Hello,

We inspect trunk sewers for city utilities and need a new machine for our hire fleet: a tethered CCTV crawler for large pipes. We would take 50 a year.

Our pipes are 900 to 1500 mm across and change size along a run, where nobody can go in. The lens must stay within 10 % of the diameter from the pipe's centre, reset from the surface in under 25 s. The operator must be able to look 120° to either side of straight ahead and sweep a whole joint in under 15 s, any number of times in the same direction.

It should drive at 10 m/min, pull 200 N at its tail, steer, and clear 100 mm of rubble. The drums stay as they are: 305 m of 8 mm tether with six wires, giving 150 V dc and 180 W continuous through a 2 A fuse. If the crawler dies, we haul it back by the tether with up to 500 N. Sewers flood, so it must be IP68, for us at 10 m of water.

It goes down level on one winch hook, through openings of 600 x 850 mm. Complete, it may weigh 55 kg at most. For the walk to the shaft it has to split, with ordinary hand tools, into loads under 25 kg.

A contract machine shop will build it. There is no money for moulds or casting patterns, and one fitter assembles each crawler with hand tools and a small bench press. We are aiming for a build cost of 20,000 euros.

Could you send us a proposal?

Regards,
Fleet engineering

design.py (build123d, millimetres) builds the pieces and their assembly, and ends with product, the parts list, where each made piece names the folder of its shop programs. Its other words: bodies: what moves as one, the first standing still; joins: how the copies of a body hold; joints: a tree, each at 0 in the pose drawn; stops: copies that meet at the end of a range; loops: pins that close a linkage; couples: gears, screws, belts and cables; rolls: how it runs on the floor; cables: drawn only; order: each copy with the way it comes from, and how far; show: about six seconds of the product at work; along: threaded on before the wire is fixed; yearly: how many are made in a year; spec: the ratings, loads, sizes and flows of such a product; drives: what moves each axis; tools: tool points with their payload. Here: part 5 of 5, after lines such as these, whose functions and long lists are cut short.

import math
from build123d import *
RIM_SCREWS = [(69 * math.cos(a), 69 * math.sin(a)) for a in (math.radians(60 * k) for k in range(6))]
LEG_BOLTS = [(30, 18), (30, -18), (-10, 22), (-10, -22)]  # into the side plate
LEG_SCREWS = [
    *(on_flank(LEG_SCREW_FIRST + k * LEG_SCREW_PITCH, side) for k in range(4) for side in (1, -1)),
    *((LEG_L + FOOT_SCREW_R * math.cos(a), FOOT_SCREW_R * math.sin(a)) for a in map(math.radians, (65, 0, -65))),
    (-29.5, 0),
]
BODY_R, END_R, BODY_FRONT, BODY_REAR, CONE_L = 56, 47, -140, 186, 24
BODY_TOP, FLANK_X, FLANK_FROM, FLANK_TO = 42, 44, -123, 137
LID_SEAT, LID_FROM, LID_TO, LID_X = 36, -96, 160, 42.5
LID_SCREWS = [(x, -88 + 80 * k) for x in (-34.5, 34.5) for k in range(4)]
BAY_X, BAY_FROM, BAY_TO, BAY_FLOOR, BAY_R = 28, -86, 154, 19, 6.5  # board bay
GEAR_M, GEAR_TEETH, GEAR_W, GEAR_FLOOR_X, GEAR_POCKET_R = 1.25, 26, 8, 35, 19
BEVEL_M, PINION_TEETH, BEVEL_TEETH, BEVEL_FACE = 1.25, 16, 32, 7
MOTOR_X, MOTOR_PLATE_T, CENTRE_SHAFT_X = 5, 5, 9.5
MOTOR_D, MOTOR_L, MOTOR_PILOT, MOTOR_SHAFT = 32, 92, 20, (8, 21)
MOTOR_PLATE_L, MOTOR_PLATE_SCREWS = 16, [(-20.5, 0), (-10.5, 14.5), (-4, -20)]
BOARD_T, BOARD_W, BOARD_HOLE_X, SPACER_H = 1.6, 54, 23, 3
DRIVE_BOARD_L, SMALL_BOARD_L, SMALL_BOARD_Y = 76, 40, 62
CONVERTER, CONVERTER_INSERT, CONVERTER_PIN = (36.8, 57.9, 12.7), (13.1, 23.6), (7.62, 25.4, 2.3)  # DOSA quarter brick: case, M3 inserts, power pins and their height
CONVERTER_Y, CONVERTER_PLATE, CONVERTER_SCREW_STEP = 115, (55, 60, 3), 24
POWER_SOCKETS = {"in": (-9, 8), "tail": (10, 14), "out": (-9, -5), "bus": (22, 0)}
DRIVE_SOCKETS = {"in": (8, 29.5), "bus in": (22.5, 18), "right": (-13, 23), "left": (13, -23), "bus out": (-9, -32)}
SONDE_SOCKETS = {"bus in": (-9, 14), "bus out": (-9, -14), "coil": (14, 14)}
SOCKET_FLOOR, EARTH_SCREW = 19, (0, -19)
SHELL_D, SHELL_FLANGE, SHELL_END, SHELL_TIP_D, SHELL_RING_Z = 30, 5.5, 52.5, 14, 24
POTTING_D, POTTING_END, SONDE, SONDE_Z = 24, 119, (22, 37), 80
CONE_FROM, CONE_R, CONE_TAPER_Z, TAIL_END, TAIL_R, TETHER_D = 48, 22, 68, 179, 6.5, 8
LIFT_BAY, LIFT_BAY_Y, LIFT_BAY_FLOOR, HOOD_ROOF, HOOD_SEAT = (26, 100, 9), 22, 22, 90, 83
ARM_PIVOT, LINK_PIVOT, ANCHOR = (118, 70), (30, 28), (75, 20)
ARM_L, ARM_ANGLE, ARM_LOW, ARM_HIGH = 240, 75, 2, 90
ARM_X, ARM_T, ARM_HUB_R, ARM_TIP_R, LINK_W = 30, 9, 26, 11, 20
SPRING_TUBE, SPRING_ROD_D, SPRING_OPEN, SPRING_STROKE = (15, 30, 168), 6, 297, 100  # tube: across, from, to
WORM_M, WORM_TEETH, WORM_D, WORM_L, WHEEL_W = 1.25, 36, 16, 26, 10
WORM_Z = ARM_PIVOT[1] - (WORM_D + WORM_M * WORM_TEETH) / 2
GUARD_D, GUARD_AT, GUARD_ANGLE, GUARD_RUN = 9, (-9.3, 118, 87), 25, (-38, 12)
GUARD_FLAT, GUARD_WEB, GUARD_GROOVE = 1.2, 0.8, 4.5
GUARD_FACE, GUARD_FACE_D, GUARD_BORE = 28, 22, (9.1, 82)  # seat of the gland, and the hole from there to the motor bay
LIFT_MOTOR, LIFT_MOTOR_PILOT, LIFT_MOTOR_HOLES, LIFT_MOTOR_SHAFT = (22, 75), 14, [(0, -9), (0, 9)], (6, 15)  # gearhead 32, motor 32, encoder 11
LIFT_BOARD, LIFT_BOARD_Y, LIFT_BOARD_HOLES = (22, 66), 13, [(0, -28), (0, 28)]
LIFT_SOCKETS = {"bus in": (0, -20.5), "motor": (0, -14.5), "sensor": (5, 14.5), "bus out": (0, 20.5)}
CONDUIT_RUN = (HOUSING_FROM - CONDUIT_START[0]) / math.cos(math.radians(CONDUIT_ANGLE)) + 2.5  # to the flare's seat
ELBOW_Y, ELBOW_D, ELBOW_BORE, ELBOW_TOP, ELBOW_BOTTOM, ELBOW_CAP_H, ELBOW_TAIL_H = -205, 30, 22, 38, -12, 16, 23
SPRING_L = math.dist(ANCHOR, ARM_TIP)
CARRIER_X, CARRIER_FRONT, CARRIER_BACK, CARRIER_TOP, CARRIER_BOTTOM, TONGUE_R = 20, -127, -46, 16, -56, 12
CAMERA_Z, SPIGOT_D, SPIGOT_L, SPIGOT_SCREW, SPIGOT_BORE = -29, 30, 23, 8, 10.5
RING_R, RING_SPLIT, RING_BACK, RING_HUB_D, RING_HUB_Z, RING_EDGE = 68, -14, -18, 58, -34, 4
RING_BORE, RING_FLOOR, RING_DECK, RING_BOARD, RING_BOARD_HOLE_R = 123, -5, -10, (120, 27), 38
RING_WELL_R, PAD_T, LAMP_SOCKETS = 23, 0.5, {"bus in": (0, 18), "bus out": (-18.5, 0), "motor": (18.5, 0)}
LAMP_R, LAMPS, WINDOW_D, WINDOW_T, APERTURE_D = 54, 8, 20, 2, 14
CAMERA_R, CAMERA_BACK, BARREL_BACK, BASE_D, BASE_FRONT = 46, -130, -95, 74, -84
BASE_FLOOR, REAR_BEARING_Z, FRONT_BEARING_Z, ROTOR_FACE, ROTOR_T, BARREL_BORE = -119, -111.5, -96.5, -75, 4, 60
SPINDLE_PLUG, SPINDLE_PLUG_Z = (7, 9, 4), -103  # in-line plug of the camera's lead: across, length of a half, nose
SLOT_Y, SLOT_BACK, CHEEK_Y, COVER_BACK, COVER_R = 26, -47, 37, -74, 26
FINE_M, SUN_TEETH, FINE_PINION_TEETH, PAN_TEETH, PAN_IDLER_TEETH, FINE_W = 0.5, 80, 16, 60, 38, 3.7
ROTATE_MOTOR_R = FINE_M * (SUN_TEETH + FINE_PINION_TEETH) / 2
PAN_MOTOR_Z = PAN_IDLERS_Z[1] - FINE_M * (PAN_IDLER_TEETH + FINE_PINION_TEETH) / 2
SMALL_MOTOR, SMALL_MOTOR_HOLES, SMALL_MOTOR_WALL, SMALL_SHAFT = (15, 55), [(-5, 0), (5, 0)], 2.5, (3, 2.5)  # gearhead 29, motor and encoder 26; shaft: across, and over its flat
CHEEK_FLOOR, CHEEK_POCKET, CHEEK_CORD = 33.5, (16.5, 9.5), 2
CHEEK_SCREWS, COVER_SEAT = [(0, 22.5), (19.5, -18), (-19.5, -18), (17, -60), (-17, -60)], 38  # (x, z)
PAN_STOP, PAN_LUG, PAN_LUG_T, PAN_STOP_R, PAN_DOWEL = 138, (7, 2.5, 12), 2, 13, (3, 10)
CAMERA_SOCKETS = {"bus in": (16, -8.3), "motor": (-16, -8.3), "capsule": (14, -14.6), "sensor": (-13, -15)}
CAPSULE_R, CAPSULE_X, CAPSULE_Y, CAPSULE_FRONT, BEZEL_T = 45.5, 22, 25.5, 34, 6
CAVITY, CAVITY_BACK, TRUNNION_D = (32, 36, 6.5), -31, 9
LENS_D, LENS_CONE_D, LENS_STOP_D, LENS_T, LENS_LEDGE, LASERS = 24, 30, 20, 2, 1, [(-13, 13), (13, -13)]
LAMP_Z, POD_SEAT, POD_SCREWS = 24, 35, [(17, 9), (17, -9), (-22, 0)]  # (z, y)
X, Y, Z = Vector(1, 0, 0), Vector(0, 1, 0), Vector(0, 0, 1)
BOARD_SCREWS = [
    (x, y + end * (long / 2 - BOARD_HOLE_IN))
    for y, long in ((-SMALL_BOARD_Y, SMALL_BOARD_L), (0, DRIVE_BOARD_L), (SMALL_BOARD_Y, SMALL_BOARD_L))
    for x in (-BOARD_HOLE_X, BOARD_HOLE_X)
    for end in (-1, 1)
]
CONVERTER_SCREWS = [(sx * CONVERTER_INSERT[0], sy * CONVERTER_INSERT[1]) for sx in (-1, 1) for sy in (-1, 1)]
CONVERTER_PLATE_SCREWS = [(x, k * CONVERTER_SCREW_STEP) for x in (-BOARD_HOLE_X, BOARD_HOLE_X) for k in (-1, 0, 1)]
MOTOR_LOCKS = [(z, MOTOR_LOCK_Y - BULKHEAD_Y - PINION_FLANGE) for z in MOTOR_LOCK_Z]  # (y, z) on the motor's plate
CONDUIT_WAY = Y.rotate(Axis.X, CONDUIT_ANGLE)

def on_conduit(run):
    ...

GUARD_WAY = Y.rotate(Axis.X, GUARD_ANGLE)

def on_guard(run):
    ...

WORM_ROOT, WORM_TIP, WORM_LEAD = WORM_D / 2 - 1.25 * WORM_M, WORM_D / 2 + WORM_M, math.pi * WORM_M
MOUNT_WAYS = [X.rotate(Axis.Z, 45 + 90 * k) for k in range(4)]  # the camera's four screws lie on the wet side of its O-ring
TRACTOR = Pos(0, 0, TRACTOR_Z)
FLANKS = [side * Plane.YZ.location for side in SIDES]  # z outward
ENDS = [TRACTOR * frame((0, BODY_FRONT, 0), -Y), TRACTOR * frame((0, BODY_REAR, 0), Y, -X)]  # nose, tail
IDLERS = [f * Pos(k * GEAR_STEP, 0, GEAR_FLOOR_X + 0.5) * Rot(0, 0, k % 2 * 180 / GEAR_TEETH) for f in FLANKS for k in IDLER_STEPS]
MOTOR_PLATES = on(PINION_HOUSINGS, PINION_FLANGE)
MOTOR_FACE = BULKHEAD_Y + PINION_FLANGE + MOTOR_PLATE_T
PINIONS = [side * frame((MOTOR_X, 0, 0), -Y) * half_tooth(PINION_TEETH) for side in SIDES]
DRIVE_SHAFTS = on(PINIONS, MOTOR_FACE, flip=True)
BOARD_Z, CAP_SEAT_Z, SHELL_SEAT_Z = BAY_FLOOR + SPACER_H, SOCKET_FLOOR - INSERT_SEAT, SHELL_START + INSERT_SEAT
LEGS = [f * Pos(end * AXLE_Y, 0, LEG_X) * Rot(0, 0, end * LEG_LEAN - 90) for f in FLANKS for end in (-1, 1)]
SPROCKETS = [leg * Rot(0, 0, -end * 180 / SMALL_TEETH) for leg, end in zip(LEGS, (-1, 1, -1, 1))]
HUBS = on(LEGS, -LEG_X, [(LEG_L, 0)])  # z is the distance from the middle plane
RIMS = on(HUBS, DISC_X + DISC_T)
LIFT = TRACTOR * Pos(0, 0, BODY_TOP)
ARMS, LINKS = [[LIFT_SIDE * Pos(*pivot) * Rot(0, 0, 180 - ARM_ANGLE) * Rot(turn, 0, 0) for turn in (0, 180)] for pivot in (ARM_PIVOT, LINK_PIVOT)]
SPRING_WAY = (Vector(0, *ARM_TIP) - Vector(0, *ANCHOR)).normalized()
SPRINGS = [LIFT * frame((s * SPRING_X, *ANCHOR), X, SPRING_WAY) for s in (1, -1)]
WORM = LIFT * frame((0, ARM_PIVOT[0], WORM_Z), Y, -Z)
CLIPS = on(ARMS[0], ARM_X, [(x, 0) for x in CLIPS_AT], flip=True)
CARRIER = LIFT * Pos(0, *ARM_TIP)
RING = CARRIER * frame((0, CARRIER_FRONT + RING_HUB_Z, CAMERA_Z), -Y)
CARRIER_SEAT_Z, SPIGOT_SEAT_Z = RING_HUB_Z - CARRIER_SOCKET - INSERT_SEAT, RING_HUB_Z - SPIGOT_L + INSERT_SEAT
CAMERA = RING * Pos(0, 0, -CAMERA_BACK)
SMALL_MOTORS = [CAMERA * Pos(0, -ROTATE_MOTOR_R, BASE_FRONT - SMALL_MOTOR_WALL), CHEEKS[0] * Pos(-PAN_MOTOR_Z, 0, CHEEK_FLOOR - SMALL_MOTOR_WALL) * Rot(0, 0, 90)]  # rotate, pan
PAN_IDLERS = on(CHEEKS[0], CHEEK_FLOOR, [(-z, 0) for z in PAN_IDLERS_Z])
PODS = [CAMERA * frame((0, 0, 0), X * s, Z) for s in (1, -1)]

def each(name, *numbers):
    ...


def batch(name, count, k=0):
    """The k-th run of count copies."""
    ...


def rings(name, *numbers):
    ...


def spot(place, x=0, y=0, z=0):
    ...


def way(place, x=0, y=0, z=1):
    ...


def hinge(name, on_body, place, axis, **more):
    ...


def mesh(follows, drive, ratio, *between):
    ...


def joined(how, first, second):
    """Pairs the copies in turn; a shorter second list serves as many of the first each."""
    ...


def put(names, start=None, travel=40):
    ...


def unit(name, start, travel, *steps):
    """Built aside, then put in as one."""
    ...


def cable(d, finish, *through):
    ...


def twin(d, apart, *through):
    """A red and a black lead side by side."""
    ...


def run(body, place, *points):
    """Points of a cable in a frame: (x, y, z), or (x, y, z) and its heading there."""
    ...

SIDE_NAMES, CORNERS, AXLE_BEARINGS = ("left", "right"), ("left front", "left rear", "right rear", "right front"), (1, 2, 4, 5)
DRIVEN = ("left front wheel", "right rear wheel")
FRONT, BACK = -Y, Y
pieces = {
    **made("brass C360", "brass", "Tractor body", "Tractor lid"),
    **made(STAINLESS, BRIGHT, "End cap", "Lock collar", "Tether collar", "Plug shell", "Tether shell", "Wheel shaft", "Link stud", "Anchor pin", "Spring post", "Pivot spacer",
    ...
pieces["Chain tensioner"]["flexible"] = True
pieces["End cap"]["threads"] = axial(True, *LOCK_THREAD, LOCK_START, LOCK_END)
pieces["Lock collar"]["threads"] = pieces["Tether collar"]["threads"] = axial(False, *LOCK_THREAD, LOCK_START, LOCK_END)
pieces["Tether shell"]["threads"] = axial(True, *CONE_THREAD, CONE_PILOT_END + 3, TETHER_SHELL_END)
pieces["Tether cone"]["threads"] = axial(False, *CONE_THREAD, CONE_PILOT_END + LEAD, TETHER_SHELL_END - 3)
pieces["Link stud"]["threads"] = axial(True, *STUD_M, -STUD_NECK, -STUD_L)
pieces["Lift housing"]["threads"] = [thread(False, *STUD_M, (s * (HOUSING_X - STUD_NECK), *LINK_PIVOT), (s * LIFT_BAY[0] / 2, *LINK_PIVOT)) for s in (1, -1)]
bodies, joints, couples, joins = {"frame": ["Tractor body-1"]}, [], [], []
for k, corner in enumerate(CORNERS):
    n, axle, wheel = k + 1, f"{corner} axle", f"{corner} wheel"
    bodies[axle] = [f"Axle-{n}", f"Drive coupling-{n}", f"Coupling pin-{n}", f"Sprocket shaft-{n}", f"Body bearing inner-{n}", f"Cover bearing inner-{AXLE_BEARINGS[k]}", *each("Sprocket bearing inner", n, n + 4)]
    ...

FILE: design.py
for k, side in enumerate(SIDE_NAMES):
    n, idlers, centre, motor = k + 1, [f"{side} idler {i}" for i in (1, 2, 3, 4)], f"{side} centre shaft", f"{side} motor"
    bodies |= {name: [f"Idler gear-{4 * k + i + 1}", f"Idler bush-{4 * k + i + 1}"] for i, name in enumerate(idlers)}
    bodies[centre] = [f"Centre shaft-{n}", f"Bevel wheel-{n}", f"Bevel wheel key-{n}", f"Bevel wheel screw-{n}", f"Centre bearing inner-{n}", f"Cover bearing inner-{3 * n}"]
    bodies[motor] = [f"Drive motor shaft-{n}", f"Motor key-{n}", f"Bevel pinion-{n}", *each("Pinion bearing inner", n, n + 2)]
    joints += [hinge(name, "frame", IDLERS[4 * k + i] * Pos(0, 0, GEAR_W / 2), X) for i, name in enumerate(idlers)]
    joints += [hinge(centre, "frame", FLANKS[k] * Pos(0, 0, FLANK_X), X), hinge(motor, "frame", PINIONS[k] * Pos(0, 0, MOTOR_FACE), Y)]
    first, last = CORNERS[2 * k:2 * k + 2]
    train = [f"{first} axle", *idlers[:2], centre, *idlers[2:], f"{last} axle"]
    gears = [bodies[name][0] for name in train]
    couples += [{"follows": train[0], "drive": f"{first} wheel", "between": [f"Sprocket shaft-{2 * n - 1}", f"Wheel sprocket-{2 * n - 1}"], "belt": f"Chain-{2 * n - 1}"},
                *[mesh(train[i + 1], train[i], -1, gears[i + 1], gears[i]) for i in range(6)],
                {"follows": f"{last} wheel", "drive": train[-1], "between": [f"Wheel sprocket-{2 * n}", f"Sprocket shaft-{2 * n}"], "belt": f"Chain-{2 * n}"},
                mesh(motor, centre, BEVEL_TEETH / PINION_TEETH, f"Bevel pinion-{n}", f"Bevel wheel-{n}")]
    joins += joined("press", [f"Centre bearing inner-{n}", f"Cover bearing inner-{3 * n}"], [f"Centre shaft-{n}"])
    joins += joined("press", batch("Axle seal", 2, k), [f"Side cover-{n}"]) + joined("press", each("Pinion bearing inner", n, n + 2), [f"Bevel pinion-{n}"])

    link, tube, rod = f"{side} link", f"{side} spring", f"{side} spring rod"
    bodies |= {link: [f"Lift link-{n}", *each("Pivot bush", n + 2, n + 4)], tube: [f"Gas spring tube-{n}"], rod: [f"Gas spring rod-{n}"]}
    joints += [hinge(link, "frame", LINKS[k] * Pos(0, 0, ARM_X + ARM_T / 2), -X), hinge(tube, "frame", SPRINGS[k], -X),
               {"name": rod, "type": "slide", "on": tube, "moves": rod, "at": spot(SPRINGS[k], SPRING_TUBE[2]), "axis": list(SPRING_WAY), "range": [SPRING_OPEN - SPRING_STROKE - SPRING_L, SPRING_OPEN - SPRING_L]}]

bodies |= {
    "lift": ["Lift shaft-1", "Worm wheel-1", "Clutch plate-1", "Lift clutch spring-1", "Lift clutch nut-1", "Lift magnet ring-1", "Arm brace-1", *batch("Hub cap screw", 12),
             *[c for name in ("Lift arm", "Stop pin", "Hub cap", "Lift shaft screw", "Brace screw", "Lift bearing inner", "Pivot bush", "Cable clip", "Cable clip screw") for c in batch(name, 2)]],
    "worm": ["Worm-1", "Lift motor shaft-1", *batch("Worm bearing inner", 2)],
    "carrier": ["Carrier-1", "Top pin-1", "Link pin-1", "Cable gland-2", "Eye plate-1", "Lifting eye-1", *batch("Pivot spacer", 4), *batch("Spring spacer", 2), *each("Pin circlip", 3, 4, 7, 8), *batch("Eye plate screw", 4),
                *batch("Eye nut", 2), *batch("Eye lock nut", 2), "Ring back-1", "Ring front-1", "Thermal pad-1", "Lamp board-1", "Spigot O-ring-1", "Ring O-ring-1", "Mount O-ring-1", *batch("Spigot screw", 2), *batch("Lamp board screw", 4),
                *batch("Lamp window", LAMPS), *batch("Ring screw", LAMPS), "Camera base-1", *batch("Camera screw", 4), "Home magnet-1", "Camera motor-1", "Slip ring stator-1", *batch("Rotate bearing outer", 2),
                "Socket insert-3", "Plug insert-3", "Spigot key-1", "Test valve-7", *batch("Camera motor screw", 2), *batch("Slip ring screw", 3)],
    "rotate": ["Camera fork-1", "Rotate seal-1", "Rotor hub-1", "Rotate gear-1", "Spindle circlip-1", "Slip ring rotor-1", "Slip ring sleeve-1", "Camera board-1", "Camera motor-2", "Gear cheek cover-1", "Wire cheek cover-1",
               "Spindle socket-1", "Spindle plug-1", "Rotate clutch spring-1", "Rotate clutch nut-1", "Pan angle sensor-1", *batch("Rotor screw", 4), *batch("Cheek screw", 2 * len(CHEEK_SCREWS)), *batch("Camera motor screw", 2, 1),
               *[c for name in ("Rotate bearing inner", "Camera board spacer", "Camera board screw", "Cheek cord", "Pan bearing outer", "Pan idler pin", "Pan stop pin") for c in batch(name, 2)]],
    "rotate motor": ["Camera motor shaft-1", "Camera pinion-1"],
    "pan": ["Capsule-1", "Pan trunnion-1", "Pan gear-1", "Pan clutch spring-1", "Pan clutch nut-1", "Wire trunnion-1", "Pan magnet ring-1", "Zoom camera-1", "Bezel-1", "Bezel cord-1", "Lens window-1", *batch("Bezel screw", 4), *batch("Pod screw", 6),
            *[c for name in ("Pan bearing inner", "Trunnion O-ring", "Zoom screw", "Laser", "Lamp pod", "LED strip", "Strip screw", "Lamp lens") for c in batch(name, 2)]],
    "pan idler 1": ["Pan idler-1"], "pan idler 2": ["Pan idler-2"],
    "pan motor": ["Camera motor shaft-2", "Camera pinion-2"],
}
joints += [
    hinge("lift", "frame", ARMS[0], -X, range=[ARM_LOW - ARM_ANGLE, ARM_HIGH - ARM_ANGLE]),
    hinge("worm", "frame", WORM, Y),
    hinge("carrier", "lift", CARRIER, -X),
    hinge("rotate", "carrier", CAMERA * Pos(0, 0, BASE_FRONT), Y),
    hinge("rotate motor", "carrier", SMALL_MOTORS[0], Y),
    hinge("pan", "rotate", CAMERA, Z, range=[-PAN_STOP, PAN_STOP]),  # the controller stops 3 degrees short
    hinge("pan idler 1", "rotate", PAN_IDLERS[0], Z), hinge("pan idler 2", "rotate", PAN_IDLERS[1], Z), hinge("pan motor", "rotate", SMALL_MOTORS[1], Z),
]
couples += [
    mesh("worm", "lift", WORM_TEETH, "Worm-1", "Worm wheel-1"),
    mesh("rotate motor", "rotate", -SUN_TEETH / FINE_PINION_TEETH, "Camera pinion-1", "Rotate gear-1"),
    mesh("pan idler 1", "pan", -PAN_TEETH / PAN_IDLER_TEETH, "Pan idler-1", "Pan gear-1"),
    mesh("pan idler 2", "pan idler 1", -1, "Pan idler-2", "Pan idler-1"),
    mesh("pan motor", "pan idler 2", -PAN_IDLER_TEETH / FINE_PINION_TEETH, "Camera pinion-2", "Pan idler-2"),
]
for how, first, second in (
    ("press", batch("Idler pin", 8), ["Tractor body-1"]), ("press", batch("Idler bush", 8), batch("Idler gear", 8)),
    ("glue", batch("Socket insert", 3), ["End cap-1", "Tether shell-1", "Carrier-1"]), ("glue", batch("Plug insert", 3), ["Plug shell-1", "End cap-2", "Ring back-1"]),
    ("press", [*batch("Plug key", 2), "Spigot key-1"], ["Plug shell-1", "Tether shell-1", "Ring back-1"]),
    ("glue", ["Tether shell-1", "Sonde coil-1"], ["Tether potting-1"]), ("snap", ["Tether boot-1"], ["Tether cone-1"]), ("solder", ["Plug shell-1"], ["Elbow-1"]),
    ("glue", ["Elbow cap-1", "Conduit flare-1"], ["Conduit-1"]), ("press", batch("Conduit grommet", 2), ["Conduit flare-1", "Plug shell-1"]), ("glue", ["Conduit flare-1", "Cable guard-1"], ["Lift housing-1"]),
    ("glue", ["Home magnet-1"], ["Camera base-1"]), ("press", batch("Stop pin", 2), batch("Lift arm", 2)),
    ("press", ["Lift shaft seal-2"], ["Lift housing-1"]), ("press", batch("Anchor pin", 2), batch("Spring post", 2)),
    ("press", ["Lift shaft seal-1"], ["Gear cover-1"]), ("press", ["Worm bearing inner-2"], ["Worm-1"]),
    ("press", batch("Lift bearing inner", 2) + batch("Lift arm", 2), ["Lift shaft-1"]), ("glue", ["Lift magnet ring-1"], ["Lift shaft-1"]), ("glue", ["Lift angle sensor-1"], ["Lift housing-1"]),
    ("press", batch("Pivot bush", 6), batch("Lift arm", 2) + 2 * batch("Lift link", 2)), ("glue", ["Top pin-1", "Link pin-1"], ["Carrier-1"]),
    ("snap", batch("Pin circlip", 8), [*batch("Link stud", 2), "Link pin-1", "Link pin-1", *batch("Anchor pin", 2), "Top pin-1", "Top pin-1"]),
    ("glue", batch("Lamp window", LAMPS), ["Ring front-1"]),
    ("press", [*batch("Rotate bearing inner", 2), "Slip ring sleeve-1"], ["Rotor hub-1"]), ("snap", ["Spindle circlip-1"], ["Rotor hub-1"]),
    ("press", ["Slip ring rotor-1"], ["Slip ring sleeve-1"]), ("glue", batch("Camera pinion", 2), batch("Camera motor shaft", 2)),
    ("press", [*batch("Pan idler pin", 2), *batch("Pan stop pin", 2), "Rotate seal-1"], ["Camera fork-1"]), ("press", batch("Pan bearing inner", 2), ["Pan trunnion-1", "Wire trunnion-1"]),
    ("press", ["Pan trunnion-1", "Wire trunnion-1"], ["Capsule-1"]), ("glue", ["Pan magnet ring-1"], ["Wire trunnion-1"]), ("glue", ["Pan angle sensor-1"], ["Camera fork-1"]),
    ("glue", ["Lens window-1", *batch("Laser", 2)], ["Bezel-1"]), ("glue", batch("LED strip", 2), batch("Lamp pod", 2)), ("glue", batch("Lamp lens", 2), batch("Lamp pod", 2)),
    ("glue", batch("Lamp lens", 2) + batch("Lamp pod", 2), ["Capsule-1"]),  # bedded in sealant, which closes the way of the lamps' wires
):
    joins += joined(how, first, second)


def with_bearings(name, shaft, out, near, far, *more, travel=50):
    """A shaft goes in with its two bearings pressed on; their outer rings slide into the seats."""
    return unit(name, out, travel, put(shaft), put(near, -Vector(out), 30), put(far, out, 40), *more)


def drive(k):
    """One side's centre shaft, then its motor: that slides down its bore to the bulkhead and is locked from the far flank."""
    n, out, back, end, inward = k + 1, way(FLANKS[k]), way(FLANKS[k], z=-1), way(MOTOR_PLATES[k]), way(MOTOR_PLATES[k], z=-1)
    return [
        {"put": [f"Bevel wheel-{n}"], "path": [way(FLANKS[k], z=-2), [0, 0, 80]]},
        *with_bearings(f"centre shaft {n}", f"Centre shaft-{n}", out, rings("Centre bearing", n), rings("Cover bearing", 3 * n), put(f"Bevel wheel key-{n}", Z, 15)), put(f"Bevel wheel screw-{n}", Z, 60),
        *unit(f"drive motor {n}", end, 190, put([f"Drive motor-{n}", f"Drive motor shaft-{n}"]), put(f"Motor plate-{n}", inward), put(batch("Drive motor screw", 4, k), inward),
              put(f"Motor key-{n}", way(DRIVE_SHAFTS[k], 1, 0, 0), 10),
              unit(f"pinion {n}", inward, 30, put(f"Bevel pinion-{n}"), put(rings("Pinion bearing", n), end, 30), put(f"Pinion housing-{n}", end, 30), put(rings("Pinion bearing", n + 2), end, 20)),
              put(batch("Motor plate screw", len(MOTOR_PLATE_SCREWS), k), inward)),
        put(batch("Motor lock screw", len(MOTOR_LOCKS), k), back),
    ]


def gear_train(k):
    """One flank of the tractor."""
    n, out, back = k + 1, way(FLANKS[k]), way(FLANKS[k], z=-1)
    return [
        put(batch("Idler pin", 4, k), out),
        *[step for i in range(4 * k + 1, 4 * k + 5) for step in unit(f"idler {i}", out, 30, put(f"Idler gear-{i}"), put(f"Idler bush-{i}", out, 15))],
        *[step for i in (2 * k, 2 * k + 1) for step in with_bearings(f"axle {i + 1}", f"Axle-{i + 1}", out, rings("Body bearing", i + 1), rings("Cover bearing", AXLE_BEARINGS[i]))],
        *unit(f"side cover {n}", out, 40, put(f"Side cover-{n}"), put(batch("Axle seal", 2, k), back), put(f"Side cord-{n}", back, 10)), put(batch("Side cover screw", 8, k), out),
    ]


def end_cap(k):
    n, out = k + 1, way(ENDS[k])
    earth = [put(f"Earth {name}-1", FRONT) for name in ("tag", "washer", "screw")] if k else []
    return [*unit(f"end cap {n}", out, 30, put(f"End cap-{n}"), put(f"End cap O-ring-{n}", way(ENDS[k], z=-1), 15), put(("Socket insert-1", "Plug insert-2")[k], out), earth), put(batch("End cap screw", 6, k), out)]


def plug(k):
    """The leads are threaded bare through every hole and gland, soldered to the insert outside, and drawn back with it into its seat."""
    n, out, back = k + 1, way(ENDS[k]), way(ENDS[k], z=-1)
    shell, collar, insert = ("Tether shell-1", "Tether collar-1", "Socket insert-2") if k else ("Plug shell-1", "Lock collar-1", "Plug insert-1")
    elbow = [] if k else [put("Elbow-1", out), put("Conduit grommet-2", back, 50)]
    return [put(shell), put(f"Plug key-{n}", back, 20), put(collar, out, 70), *elbow, put(insert, back), put(f"Plug O-ring-{n}", back, 15)]


def leg(k):
    n, out, back = k + 1, way(LEGS[k]), way(LEGS[k], z=-1)
    return [
        *unit(f"leg {n}", out, 30, put(f"Leg case-{n}"), put(f"Sprocket shaft seal-{n}", out), put(batch("Leg dowel", 2, k), out), put(batch("Chain tensioner", 2, k), out), put(batch("Tensioner screw", 2, k), out),
              with_bearings(f"sprocket shaft {n}", f"Sprocket shaft-{n}", out, rings("Sprocket bearing", n), rings("Sprocket bearing", n + 4)),
              put(f"Drive coupling-{n}", back), put(f"Coupling pin-{n}", way(SPROCKETS[k], 0, 1, 0), 25),
              unit(f"wheel shaft {n}", out, 40, put(f"Wheel shaft-{n}"), put(rings("Wheel bearing", n), back), put(f"Wheel key-{n}", way(LEGS[k], 1, 0, 0), 15), put(f"Wheel sprocket-{n}", out, 100),
                   put(rings("Wheel bearing", n + 4), out, 90)),
              {"put": [f"Chain-{n}"], "in_place": "wound"}, put(f"Leg cord-{n}", out, 10),  # laid round both sprockets and closed by its connecting link
              unit(f"leg cover {n}", out, 90, put(f"Leg cover-{n}"), put(f"Wheel seal-{n}", back), put(f"Test valve-{n + 2}", out)),
              put(batch("Leg cover screw", len(LEG_SCREWS), k), out), put(f"Hub O-ring-{n}", out), put(f"Hub sleeve-{n}", out, 70)),
        put(batch("Leg bolt", len(LEG_BOLTS), k), back),
    ]


def cradle_side(k):
    n, out = k + 1, way(FLANKS[k])
    return [*unit(f"cradle side {n}", out, 40, put(f"Side plate-{n}"), leg(2 * k), leg(2 * k + 1)), put(batch("Side plate screw", 2, k), out)]


def wheel(k):
    n, out, back = k + 1, way(HUBS[k]), way(HUBS[k], z=-1)
    return [
        *unit(f"wheel {n}", out, 60, put(f"Wheel rim-{n}"), put(f"Tyre valve-{n}", way(RIMS[k], 0, 1, 0)), put(f"Tyre-{n}", back, 120), put(f"Wheel disc-{n}", back), put(batch("Rim screw", len(RIM_SCREWS), k), back)),
        put(f"Wheel washer-{n}", out, 100), put(f"Wheel bolt-{n}", out, 120),
    ]


def lift_side(k):
    """An arm and a link with their pivots at the housing."""
    n, out, back = k + 1, way(ARMS[k]), way(ARMS[k], z=-1)
    clips = [put(batch("Cable clip", 2), back), put(batch("Cable clip screw", 2), back)] if k == 0 else []
    return [
        put(f"Stud O-ring-{n}", out, 10), put([f"Link stud-{n}", f"Spring post-{n}"], out), put([f"Post screw-{n}", f"Anchor pin-{n}"], out),
        *unit(f"arm {n}", out, 30, put(f"Lift arm-{n}"), put([f"Pivot bush-{n}", f"Stop pin-{n}"], back), put(f"Hub cap-{n}", out), put(batch("Hub cap screw", 6, k), out), clips), put(f"Lift shaft screw-{n}", out),
        *unit(f"link {n}", out, 30, put(f"Lift link-{n}"), put(each("Pivot bush", n + 2, n + 4), back)), put(f"Pin circlip-{n}", out, 10),
    ]


def gas_spring(k):
    n, out = k + 1, way(ARMS[k])
    return [put([f"Pin circlip-{n + 2}", f"Spring spacer-{n}"], out, 20), put([f"Gas spring tube-{n}", f"Gas spring rod-{n}"], out, 20), put(each("Pin circlip", n + 4, n + 6), out, 10)]


lift_unit = unit(
    "lift", FRONT, 30, put("Lift housing-1"), put("Lift shaft seal-2", X, 70), put("Lift angle sensor-1", X, 60), put(rings("Worm bearing", 1), BACK, 80),
    unit("lift shaft", X, 80, put("Lift shaft-1"), put("Lift magnet ring-1", -X), put(rings("Lift bearing", 2), -X), put("Worm wheel-1", X, 50), put("Clutch plate-1", X), put("Lift clutch spring-1", X),
         put("Lift clutch nut-1", X), put(rings("Lift bearing", 1), X)), put("Cable guard-1", GUARD_WAY, 80),
    unit("gear cover", X, 40, put("Gear cover-1"), put("Lift shaft seal-1", -X), put("Gear cover O-ring-1", -X, 15)), put(batch("Gear cover screw", 4), X),
    unit("worm", BACK, 120, put("Worm-1"), put(rings("Worm bearing", 2), BACK))[:1], {**put("@worm", BACK, 120), "lead": WORM_LEAD, "at": spot(WORM)},
    put("Worm shim-1", BACK, 20), unit("worm cap", BACK, 20, put("Worm cap-1"), put("Worm cap O-ring-1", FRONT, 15)), put(batch("Worm cap screw", 3), BACK),
    unit("lift motor", Z, 80, put(["Lift motor-1", "Lift motor shaft-1"]), put("Lift motor mount-1", BACK), put(batch("Lift motor screw", 2), BACK))[:1],
    {"put": ["@lift motor"], "path": [[0, -6.5, 0], [0, 0, 100]]}, put(batch("Mount screw", 2), Z, 80),
    put("Lift base-1", -Z), put(batch("Housing screw", 4), -Z), put("Test valve-2", BACK), put("Cable gland-1", GUARD_WAY),
    unit("flare", -CONDUIT_WAY, 40, put("Conduit flare-1"), put("Conduit grommet-1", CONDUIT_WAY, 15)), put("Conduit-1", -CONDUIT_WAY), put("Elbow cap-1", -CONDUIT_WAY),
    unit("elbow", -Z, 20, plug(0), put("Elbow O-ring-1", Z, 15)), put("Elbow screw-1", -X),
    unit("hood", Z, 50, put("Lift hood-1"), put(["Hood cord-1", *batch("Lift board spacer", 2)], -Z), put("Lift board-1", -Z), put(batch("Lift board screw", 2), -Z)), put(batch("Hood screw", 4), Z),
    lift_side(0), put("Arm brace-1", -X), put("Brace screw-1", X), lift_side(1), put("Brace screw-2", -X),
    unit("carrier", FRONT, 150, put("Carrier-1"), put("Cable gland-2", BACK), put("Socket insert-3", FRONT, 50),
         unit("eye", Z, 30, put("Lifting eye-1"), put(batch("Eye lock nut", 2), -Z), put("Eye plate-1", -Z), put(batch("Eye nut", 2), -Z)), put(batch("Eye plate screw", 4), Z, 80)),
    put(batch("Pivot spacer", 2), Z, 90), put(each("Pivot spacer", 3, 4), FRONT, 90), put(["Top pin-1", "Link pin-1"], X, 120), gas_spring(0), gas_spring(1),
)
capsule_unit = unit(
    "capsule", FRONT, 100, put("Capsule-1"), put("Zoom camera-1", FRONT, 80), put(batch("Zoom screw", 2), FRONT, 80), put("Bezel cord-1", FRONT, 10),
    unit("bezel", FRONT, 20, put("Bezel-1"), put("Lens window-1", FRONT), put(batch("Laser", 2), BACK)), put(batch("Bezel screw", 4), FRONT),
    *[[put(f"Lamp pod-{k + 1}", way(pod)), put(batch("Pod screw", 3, k), way(pod)), put(f"LED strip-{k + 1}", FRONT), put(f"Strip screw-{k + 1}", FRONT), put(f"Lamp lens-{k + 1}", way(pod))] for k, pod in enumerate(PODS)],
)
camera_unit = unit(
    "camera", FRONT, 50, put("Camera fork-1"), put(["Camera motor-2", "Camera motor shaft-2"], -Z, 90), put(batch("Camera motor screw", 2, 1), Z), capsule_unit,
    unit("pan trunnion", Z, 40, put("Pan trunnion-1"), put(rings("Pan bearing", 1), -Z, 25), put("Trunnion O-ring-1", -Z, 15)),
    unit("wire trunnion", -Z, 40, put("Wire trunnion-1"), put(rings("Pan bearing", 2), Z, 25), put("Trunnion O-ring-2", Z, 15)),
    put("Pan gear-1", Z), put("Pan clutch spring-1", Z), put("Pan clutch nut-1", Z),
    put(batch("Pan idler pin", 2), Z), put("Pan idler-1", Z), put("Pan idler-2", Z), put("Camera pinion-2", Z), put(["Pan magnet ring-1", "Pan angle sensor-1", *batch("Pan stop pin", 2)], -Z),
    unit("gear cheek", Z, 20, put("Gear cheek cover-1"), put("Cheek cord-1", -Z, 10)), put(batch("Cheek screw", len(CHEEK_SCREWS)), Z),
    unit("wire cheek", -Z, 20, put("Wire cheek cover-1"), put("Cheek cord-2", Z, 10)), put(batch("Cheek screw", len(CHEEK_SCREWS), 1), -Z),
    unit("rotor", BACK, 40, put("Rotor hub-1"), put(["Rotate gear-1", "Slip ring sleeve-1"], BACK), put("Rotate clutch spring-1", BACK), put("Rotate clutch nut-1", BACK), put(rings("Rotate bearing", 1), BACK),
         put(batch("Camera board spacer", 2), FRONT), put("Camera board-1", FRONT), put(batch("Camera board screw", 2), FRONT)),
    put(batch("Rotor screw", 4), BACK), put("Rotate seal-1", BACK),
    unit("camera base", BACK, 50, put("Camera base-1"), put(["Camera motor-1", "Camera motor shaft-1"], BACK, 70), put(batch("Camera motor screw", 2), FRONT), put(["Camera pinion-1", "Home magnet-1"], FRONT)),
    put(rings("Rotate bearing", 2), BACK), put("Spindle circlip-1", BACK),
    put(["Spindle socket-1", "Spindle plug-1"], BACK, 50),  # the board's lead hangs out behind the spindle, is plugged to the slip ring's, and both are pushed back in
    put(["Slip ring stator-1", "Slip ring rotor-1"], BACK, 50), put(batch("Slip ring screw", 3), BACK),
)
head_unit = unit(
    "head", FRONT, 40, put("Ring back-1"), put(["Plug insert-3", "Spigot O-ring-1"], BACK, 25), put("Spigot key-1", Z, 15), put("Test valve-7", -Z, 60),
    put("Ring O-ring-1", FRONT, 15), put("Thermal pad-1", FRONT), put("Lamp board-1", FRONT), put(batch("Lamp board screw", 4), FRONT),
    unit("ring front", FRONT, 20, put("Ring front-1"), put([*batch("Lamp window", LAMPS), "Mount O-ring-1"], FRONT, 15)), put(batch("Ring screw", LAMPS), BACK), camera_unit,
    [put(f"Camera screw-{k + 1}", way(RING, *out), 20) for k, out in enumerate(MOUNT_WAYS)],
)
tether_unit = unit(
    "tether plug", BACK, 30, plug(1), put("Sonde coil-1", BACK, 20), {"put": ["Tether potting-1"], "in_place": "poured"},
    put("Tether cone-1", BACK, 80), put("Cone screw-1", way(ENDS[1], 1, 0, 0)), put("Cone screw-2", way(ENDS[1], -1, 0, 0)), put("Tether boot-1", BACK),
)
order = [
    put("Tractor body-1"), *drive(0), *drive(1), *gear_train(0), *gear_train(1), put("Test valve-1", -Z),
    *unit("converter", Z, 40, put("Converter-1"), put("Converter plate-1", -Z), put(batch("Converter screw", len(CONVERTER_SCREWS)), -Z)), put(batch("Converter plate screw", len(CONVERTER_PLATE_SCREWS)), Z),
    put(batch("Board spacer", len(BOARD_SCREWS)), Z), put(["Sonde board-1", "Drive board-1", "Power board-1"], Z), put(batch("Board screw", len(BOARD_SCREWS)), Z),
    *end_cap(0), *end_cap(1), *unit("lid", Z, 20, put("Tractor lid-1"), put("Lid cord-1", -Z, 10)), put(batch("Lid screw", len(LID_SCREWS)), Z),
    *cradle_side(0), put("Tie bar-1", -X, 20), put("Clamp knob-1", X, 50), *cradle_side(1), put("Clamp knob-2", -X, 50), *[step for k in range(4) for step in wheel(k)],
    *lift_unit, put(batch("Lift base screw", 4), Z), *head_unit, put("Spigot screw-1", X), put("Spigot screw-2", -X), *tether_unit, put(batch("Collar screw", 2), -Z, 20),
]


def socket_at(sockets, name, y=0, z=0, up=1):
    """Where a lead meets its socket on a board whose middle lies at y and whose face lies at z; up: the lead's heading."""
    return sockets[name][0], sockets[name][1] + y, z, 0, 0, up


def side_socket(sockets, name, y, heading):
    """Where a lead meets a side-entry socket in the tractor: the lid leaves no room for a thick lead to rise from its plug."""
    return sockets[name][0], sockets[name][1] + y, DECK + 3, 0, heading, 0


def jumper(start, end):
    """A flat lead between two sockets in the tractor, along the lid."""
    x, y = (start[0] + end[0]) / 2, (start[1] + end[1]) / 2
    return twin(1.4, X * 1.6, run("frame", TRACTOR, start, (x, y, LANE), end))


def tractor_lead(*points):
    return cable(2, "grey plastic", run("frame", TRACTOR, *points))


DECK, LANE, TAIL = BOARD_Z + BOARD_T, LID_SEAT - 2, BODY_REAR + CAP_SEAT_Z
LIFT_DECK, LAMP_DECK, CAMERA_DECK = HOOD_ROOF - SPACER_H - BOARD_T, RING_DECK + PAD_T, ROTOR_FACE + SPACER_H + BOARD_T
LIFT_LEADS = {name: (-x, y) for name, (x, y) in LIFT_SOCKETS.items()}  # the board hangs face down
CHANNEL, CABLE_IN_GUARD = -CHEEK_Y - 3, X * (GUARD_FLAT - GUARD_WEB - 2.05)
PIN_X, PIN_IN, PIN_OUT, PIN_Z = CONVERTER_PIN[0], CONVERTER_Y + CONVERTER_PIN[1], CONVERTER_Y - CONVERTER_PIN[1], BAY_FLOOR + CONVERTER_PLATE[2] + CONVERTER[2] + 1.3
POLES, BEHIND_CONVERTER = (("red plastic", 1), ("black plastic", -1)), BAY_TO - 3

# Supply: the drum gives 150 V dc, fused at 2 A and isolated from the mains; its emergency stop cuts that, and each controller's watchdog stops its motors when commands cease. No axis has a brake.
# 24 V, 6.5 A and 9 A peak: converter, through the power board's slow 8 A fuse. 3.3 V, 0.1 A: a step-down beside each controller. 12 V, 0.9 A: a step-down on the camera board. The tether's screen earths the hull.
# The drive board holds the steady 24 V current to 0.9 x (180 - 1.44 R) / 24 A, where R is the tether's measured resistance out and back.
# The bus (24 V, ground, CAN, video) runs tail - power - drive - sonde board - nose - conduit - lift board - left arm - head's plug - lamp board - slip ring - camera board.
# Beyond the drive board it takes 1.5 A, through a fast 2 A fuse there that guards its plugs, leads and slip ring. Each CAN controller runs from an 8 MHz oscillator.
# Drive motors, 2.4 A and 3.6 A peak, and their encoders: two bridges on the drive board, one lead for each motor with its encoder. The inclinometer sits on the drive board.
# A relay there lies in each motor's lead, closed only while the controller drives or holds. Unpowered, on the watchdog or above 0.25 m/s it is open, so a crawler that is hauled back feeds nothing into the rail.
# Sonde coil: bridge on the sonde board, through the tail's socket. The tractor's pressure sensor sits on the sonde board, the head's on the lamp board.
# Lift motor, limited to 0.35 A for its gearhead's sake, its encoder and the shaft's angle sensor: bridge and inputs on the lift board, a lead each.
# Ring lamps, two strings of 0.35 A, and the rotate motor, 0.1 A, with its encoder: lamp board. A Hall switch under the camera board finds upright at the home magnet.
# Pan motor, 0.1 A, its encoder and angle sensor; zoom camera, LED strips and lasers: camera board, the last three through the wire trunnion.
cables = [
    cable(TETHER_D, "black rubber", run("frame", ENDS[1], (0, 0, SHELL_SEAT_Z, 0, 0, 1), (0, 0, TAIL_END, 0, 0, 1)),
          run("frame", Pos(), (-10, 520, 250), (-60, 700, 50), (-150, 930, 4), (-142, 1044, 4), (133, 952, 4), (404, 889, 4))),
    *twin(0.8, Z, run("frame", ENDS[1], (5, 0, SHELL_SEAT_Z, 0, 0, 1), (5, 0, SONDE_Z, 0, 0, 1))),
    cable(1.5, "green and yellow plastic", run("frame", TRACTOR, (0, TAIL, -3, 0, -1, 0), (0, TAIL - 8.5, -7), (0, TAIL - 4.8, EARTH_SCREW[1] + 9))),
    *[cable(2, colour, run("frame", TRACTOR, (s * 1.1, TAIL, 0, 0, -1, 0), (s * 3, 163, 7), (s * PIN_X, BEHIND_CONVERTER, 28, 0, 0, 1), (s * PIN_X, PIN_IN + 2.6, PIN_Z, 0, -1, 0), (s * PIN_X, PIN_IN + 0.75, PIN_Z, 0, -1, 0)))
      for colour, s in POLES],
    tractor_lead((4, TAIL, 1, 0, -1, 0), (6, 166, 3), (11, 153, 16), (17, 147.5, 25), (21, 136, 29, 0, -1, 0), (21.5, 95, 30.5, 0, -1, 0), (16.5, 82, 33, -0.7, -0.7, 0), socket_at(POWER_SOCKETS, "tail", SMALL_BOARD_Y, DECK, -1)),
    *[cable(2, colour, run("frame", TRACTOR, (s * PIN_X, PIN_OUT - 0.75, PIN_Z, -0.3 - 0.3 * s, -1, 0.1), (x + s * 1.25, *rest)))
      for colour, s in POLES for x, *rest in [side_socket(POWER_SOCKETS, "in", SMALL_BOARD_Y, -1)]],
    tractor_lead(side_socket(POWER_SOCKETS, "out", SMALL_BOARD_Y, -1), (-9, 51, DECK + 3, 0, -1, 0), (8, 35.5, DECK + 3, 0, -1, 0), side_socket(DRIVE_SOCKETS, "in", 0, -1)),
    *jumper(socket_at(POWER_SOCKETS, "bus", SMALL_BOARD_Y, DECK), socket_at(DRIVE_SOCKETS, "bus in", 0, DECK, -1)),
    *jumper(socket_at(DRIVE_SOCKETS, "bus out", 0, DECK), socket_at(SONDE_SOCKETS, "bus in", -SMALL_BOARD_Y, DECK, -1)),
    tractor_lead(socket_at(SONDE_SOCKETS, "coil", -SMALL_BOARD_Y, DECK), (13.5, -38, LANE, 0, 1, 0), (13.5, 62, LANE, 0, 1, 0), (24.5, 92, LANE, 0, 1, 0), (24.5, 136, 30, 0, 1, 0),
                 (19.2, 147.5, 25), (12.5, 153.5, 14.5), (8.5, 167, 0), (1, TAIL, -3, 0, 1, 0)),
    *twin(2, X * 2.2, run("frame", TRACTOR, side_socket(DRIVE_SOCKETS, "right", 0, 1), (-13, 29, DECK + 3, 0, 1, 0), (-15, 46, LANE, 0, 1, 0), (-23, 86, 32, 0, 1, 0), (-23, 136, 31, 0, 1, 0),
                        (-19, 147, 27), (-12, BEHIND_CONVERTER, 16), (-7.5, 146.5, 7.5), (-MOTOR_X, MOTOR_FACE + MOTOR_L, 5, 0, -1, 0))),
    *twin(2, X * 2.2, run("frame", TRACTOR, side_socket(DRIVE_SOCKETS, "left", 0, -1), (13, -29, DECK + 3, 0, -1, 0), (MOTOR_X, -48, LANE, 0, -1, 0), (MOTOR_X, -74, LANE, 0, -1, 0), (MOTOR_X, -83.7, 24.4),
                        (MOTOR_X, -93, 20.5, 0, -1, 0), (MOTOR_X, -123, 21.5, 0, -1, 0), (MOTOR_X, -130, MOTOR_D / 2 - 1.5, 0, 0, -1))),
    *twin(1.4, X * 1.6, run("frame", TRACTOR, socket_at(SONDE_SOCKETS, "bus out", -SMALL_BOARD_Y, DECK), (-9, -80.3, 29.5, 0, -1, 0), (-9, -84.6, 24, 0, 0, -1), (-10, -89, 17.5), (-12, -100, 13.5), (-14, -131, 8, 0, -1, 0),
                            (-8, -140.5, 4), (0, BODY_FRONT - CAP_SEAT_Z, 0, 0, -1, 0))),
    cable(4, "black rubber", run("frame", ENDS[0], (0, 0, SHELL_SEAT_Z, 0, 0, 1), (0, 0, SHELL_END + 2, 0, 0, 1)), run("frame", TRACTOR, (0, ELBOW_Y - 3, 14, 0, 0, 1), (0, ELBOW_Y - 3, 32, 0, 0, 1)),
          run("frame", LIFT, (*on_conduit(-36), *CONDUIT_WAY), (*on_conduit(CONDUIT_RUN + 5), *CONDUIT_WAY), (0, -22, 48, 0, 0, 1), socket_at(LIFT_LEADS, "bus in", LIFT_BOARD_Y, LIFT_DECK))),
    *twin(2, X * 2.2, run("frame", LIFT, socket_at(LIFT_LEADS, "motor", LIFT_BOARD_Y, LIFT_DECK, -1), (0, -6, WORM_Z + LIFT_MOTOR[0] / 2 - 0.5, 0, 0, -1))),
    *twin(1.2, Z * 1.4, run("frame", LIFT, socket_at(LIFT_LEADS, "sensor", LIFT_BOARD_Y, LIFT_DECK, -1), (-5, 44, 66), *[(*on_guard(at) + X * 2.5, *GUARD_WAY) for at in (-52, -32)], (-7.2, 94.5, 69.5), (-10.5, 94.5, 62.5),
                        (*Vector(-11.5, *ARM_PIVOT) - GUARD_WAY * 20.5, *GUARD_WAY))),

    cable(4, "black rubber",  # 232 from the gearbox to the lower clip and 130 from the upper clip to the carrier; the lowered lift takes 205 and 123
          run("frame", LIFT, socket_at(LIFT_LEADS, "bus out", LIFT_BOARD_Y, LIFT_DECK, -1), (-1, 33.5, 74, 0, 0, -1), (-4, 49, 58.5, 0, 1, 0), (*on_guard(-53) + X * 0.8, *GUARD_WAY),
              *[(*on_guard(at) + CABLE_IN_GUARD, *GUARD_WAY) for at in GUARD_RUN], *[(*on_guard(GUARD_FACE + at), *GUARD_WAY) for at in (-6, 23)], (-14, 221, 138), (2, 199, 173)),
          run("lift", ARMS[0], (71, -31, 21)), *[run("lift", clip, (0, 8, 3.6, 1, 0, 0)) for clip in CLIPS],
          run("carrier", CARRIER, (2, 41, -47), (-17, 13, -40), (0, CARRIER_BACK + 20, CAMERA_Z, 0, -1, 0)), run("carrier", RING, (0, 0, CARRIER_SEAT_Z, 0, 0, 1))),
    *twin(1.4, X * 1.6, run("carrier", RING, (0, 0, SPIGOT_SEAT_Z, 0, 0, 1), (0, 0, RING_HUB_Z + 3, 0, 0, 1), socket_at(LAMP_SOCKETS, "bus in", 0, LAMP_DECK))),
    *twin(1.4, X * 1.6, run("carrier", RING, socket_at(LAMP_SOCKETS, "bus out", 0, LAMP_DECK + BOARD_T), (-15, -7, 4), (-6.5, -13, -3, 0, 0, -1), (-5.5, -12.5, -16, 0, 0, -1), (-2.7, -6.2, -23, 0.4, 0.9, 0),
                            (0, 0, BASE_FLOOR - 27 - CAMERA_BACK, 0, 0, 1))),
    *twin(1.2, X * 1.4, run("carrier", RING, socket_at(LAMP_SOCKETS, "motor", 0, LAMP_DECK + BOARD_T), (14, -9, 3), (4.2, 5.6 - ROTATE_MOTOR_R, -2, -0.6, -0.8, 0))),
    *twin(1.4, X * 1.6, run("rotate", CAMERA, (0, 0, BASE_FLOOR + 11.1, 0, 0, 1), (0, 0, SPINDLE_PLUG_Z, 0, 0, 1))),
    *twin(1.4, X * 1.6,  # its loop in the barrel lets the plug be drawn 40 back, out of the base
          run("rotate", CAMERA, (0, 0, SPINDLE_PLUG_Z + 2 * SPINDLE_PLUG[1], 0, 0, 1), (0, 0, CAMERA_DECK - 3, 0, 0, 1), (3, 3, -66.8), (9, 11, -64.5), (14.5, 17.5, -60), (21, 14, -55), (20, 2, -53.5), (16.5, -7, -59),
              socket_at(CAMERA_SOCKETS, "bus in", 0, CAMERA_DECK, -1))),
    *twin(1.2, Y * 1.4, run("rotate", CAMERA, socket_at(CAMERA_SOCKETS, "motor", 0, CAMERA_DECK), (-15, -11, -59), (0.5 - SMALL_MOTOR[0] / 2, -16, PAN_MOTOR_Z, 1, 0, 0))),
    *twin(0.8, X, run("rotate", CAMERA, socket_at(CAMERA_SOCKETS, "sensor", 0, CAMERA_DECK), (-11, -21, -60), (-4, -28, PAN_MOTOR_Z - 1), (-3, -35.5, PAN_MOTOR_Z + 7, 0, 0, 1), (0, -35.5, -14.4, 0, 0, 1))),
    *twin(1.6, X * 1.8, run("rotate", CAMERA, socket_at(CAMERA_SOCKETS, "capsule", 0, CAMERA_DECK), (12, -20.5, -60), (3, -29, PAN_MOTOR_Z - 1), (0, CHANNEL, PAN_MOTOR_Z + 9, 0, 0, 1), (0, CHANNEL, -7, 0, 0, 1), (0, -CHEEK_FLOOR + 1, 0, 0, 1, 0)),
          run("pan", CAMERA, (0, -9, 0, 0, 1, 0))),
    *[lead for pod in PODS for lead in twin(0.8, Z, run("pan", pod, (12, 0, 12, 1, 0, 1), (LAMP_Z + 1.5, 0, CAVITY[0] / 2 + 0.5, 0, 0, 1), (LAMP_Z + 1.5, 0, CAPSULE_X + 0.5, 0, 0, 1)))],
    *[lead for x, y in LASERS for lead in twin(0.8, X, run("pan", CAMERA, (0.65 * x, 0.65 * y, 12), (x, y, CAPSULE_FRONT + BEZEL_T - 10.5, 0, 0, 1)))],
]

product = {
    "name": "Large-pipe CCTV crawler",
    "yearly": 50,
    "pieces": pieces, "bodies": bodies, "joins": joins, "joints": joints, "couples": couples,
    "stops": [*[{"joint": "lift", "at": angle - ARM_ANGLE, "between": ["Stop pin-1", "Gear cover-1"]} for angle in (ARM_LOW, ARM_HIGH)],
              *[{"joint": "pan", "at": s * PAN_STOP, "between": ["Wire trunnion-1", f"Pan stop pin-{n}"]} for n, s in ((1, 1), (2, -1))]],
    "loops": [*[{"between": [f"{side} link", "carrier"], "at": spot(LINKS[k], ARM_L, 0, ARM_X + ARM_T / 2), "axis": list(X)} for k, side in enumerate(SIDE_NAMES)],
              *[{"between": [f"{side} spring rod", "carrier"], "at": spot(SPRINGS[k], SPRING_L), "axis": list(X)} for k, side in enumerate(SIDE_NAMES)]],
    "drives": [
        *[{"joint": joint, "by": [f"Drive motor-{n}", f"Drive motor shaft-{n}"], "rated": 22, "peak": 33, "speed": 72, "brake": False} for n, joint in enumerate(DRIVEN, 1)],
        {"joint": "lift", "by": ["Lift motor-1", "Lift motor shaft-1"], "rated": 18, "peak": 23, "speed": 5, "brake": False},  # the worm locks itself; its clutch slips above the peak
        {"joint": "rotate", "by": ["Camera motor-1", "Camera motor shaft-1"], "rated": 1, "peak": 1.3, "speed": 30, "brake": False},
        {"joint": "pan", "by": ["Camera motor-2", "Camera motor shaft-2"], "rated": 0.5, "peak": 0.9, "speed": 40, "brake": False},
    ],
    "tools": [{"on": "Bezel-1", "at": spot(CAMERA, z=CAPSULE_FRONT + BEZEL_T), "payload_kg": 0}],  # the lift's 3.9 kg are the ring and the camera themselves
    "rolls": {"along": list(FRONT), "wheels": [[f"{corner} wheel", f"Tyre-{k + 1}"] for k, corner in enumerate(CORNERS)]},
    "cables": cables,
    "order": order,
    "show": [
        {"light": True, "seconds": 0.3},
        {"move": {"lift": -60}, "seconds": 1.2},
        {"move": {"roll": 400}, "seconds": 1.5},
        {"move": {"lift": 10}, "seconds": 1.2},
        {"move": {"pan": 90}, "seconds": 0.8},
        {"move": {"rotate": 360}, "seconds": 2, "steady": True},
        {"move": {"pan": 0, "lift": 0}, "seconds": 0.8},
    ],
    "spec": {"size": [534, 739, 767], "grams": 46000, "volts": 150, "watts": 180, "ip": 68},
}
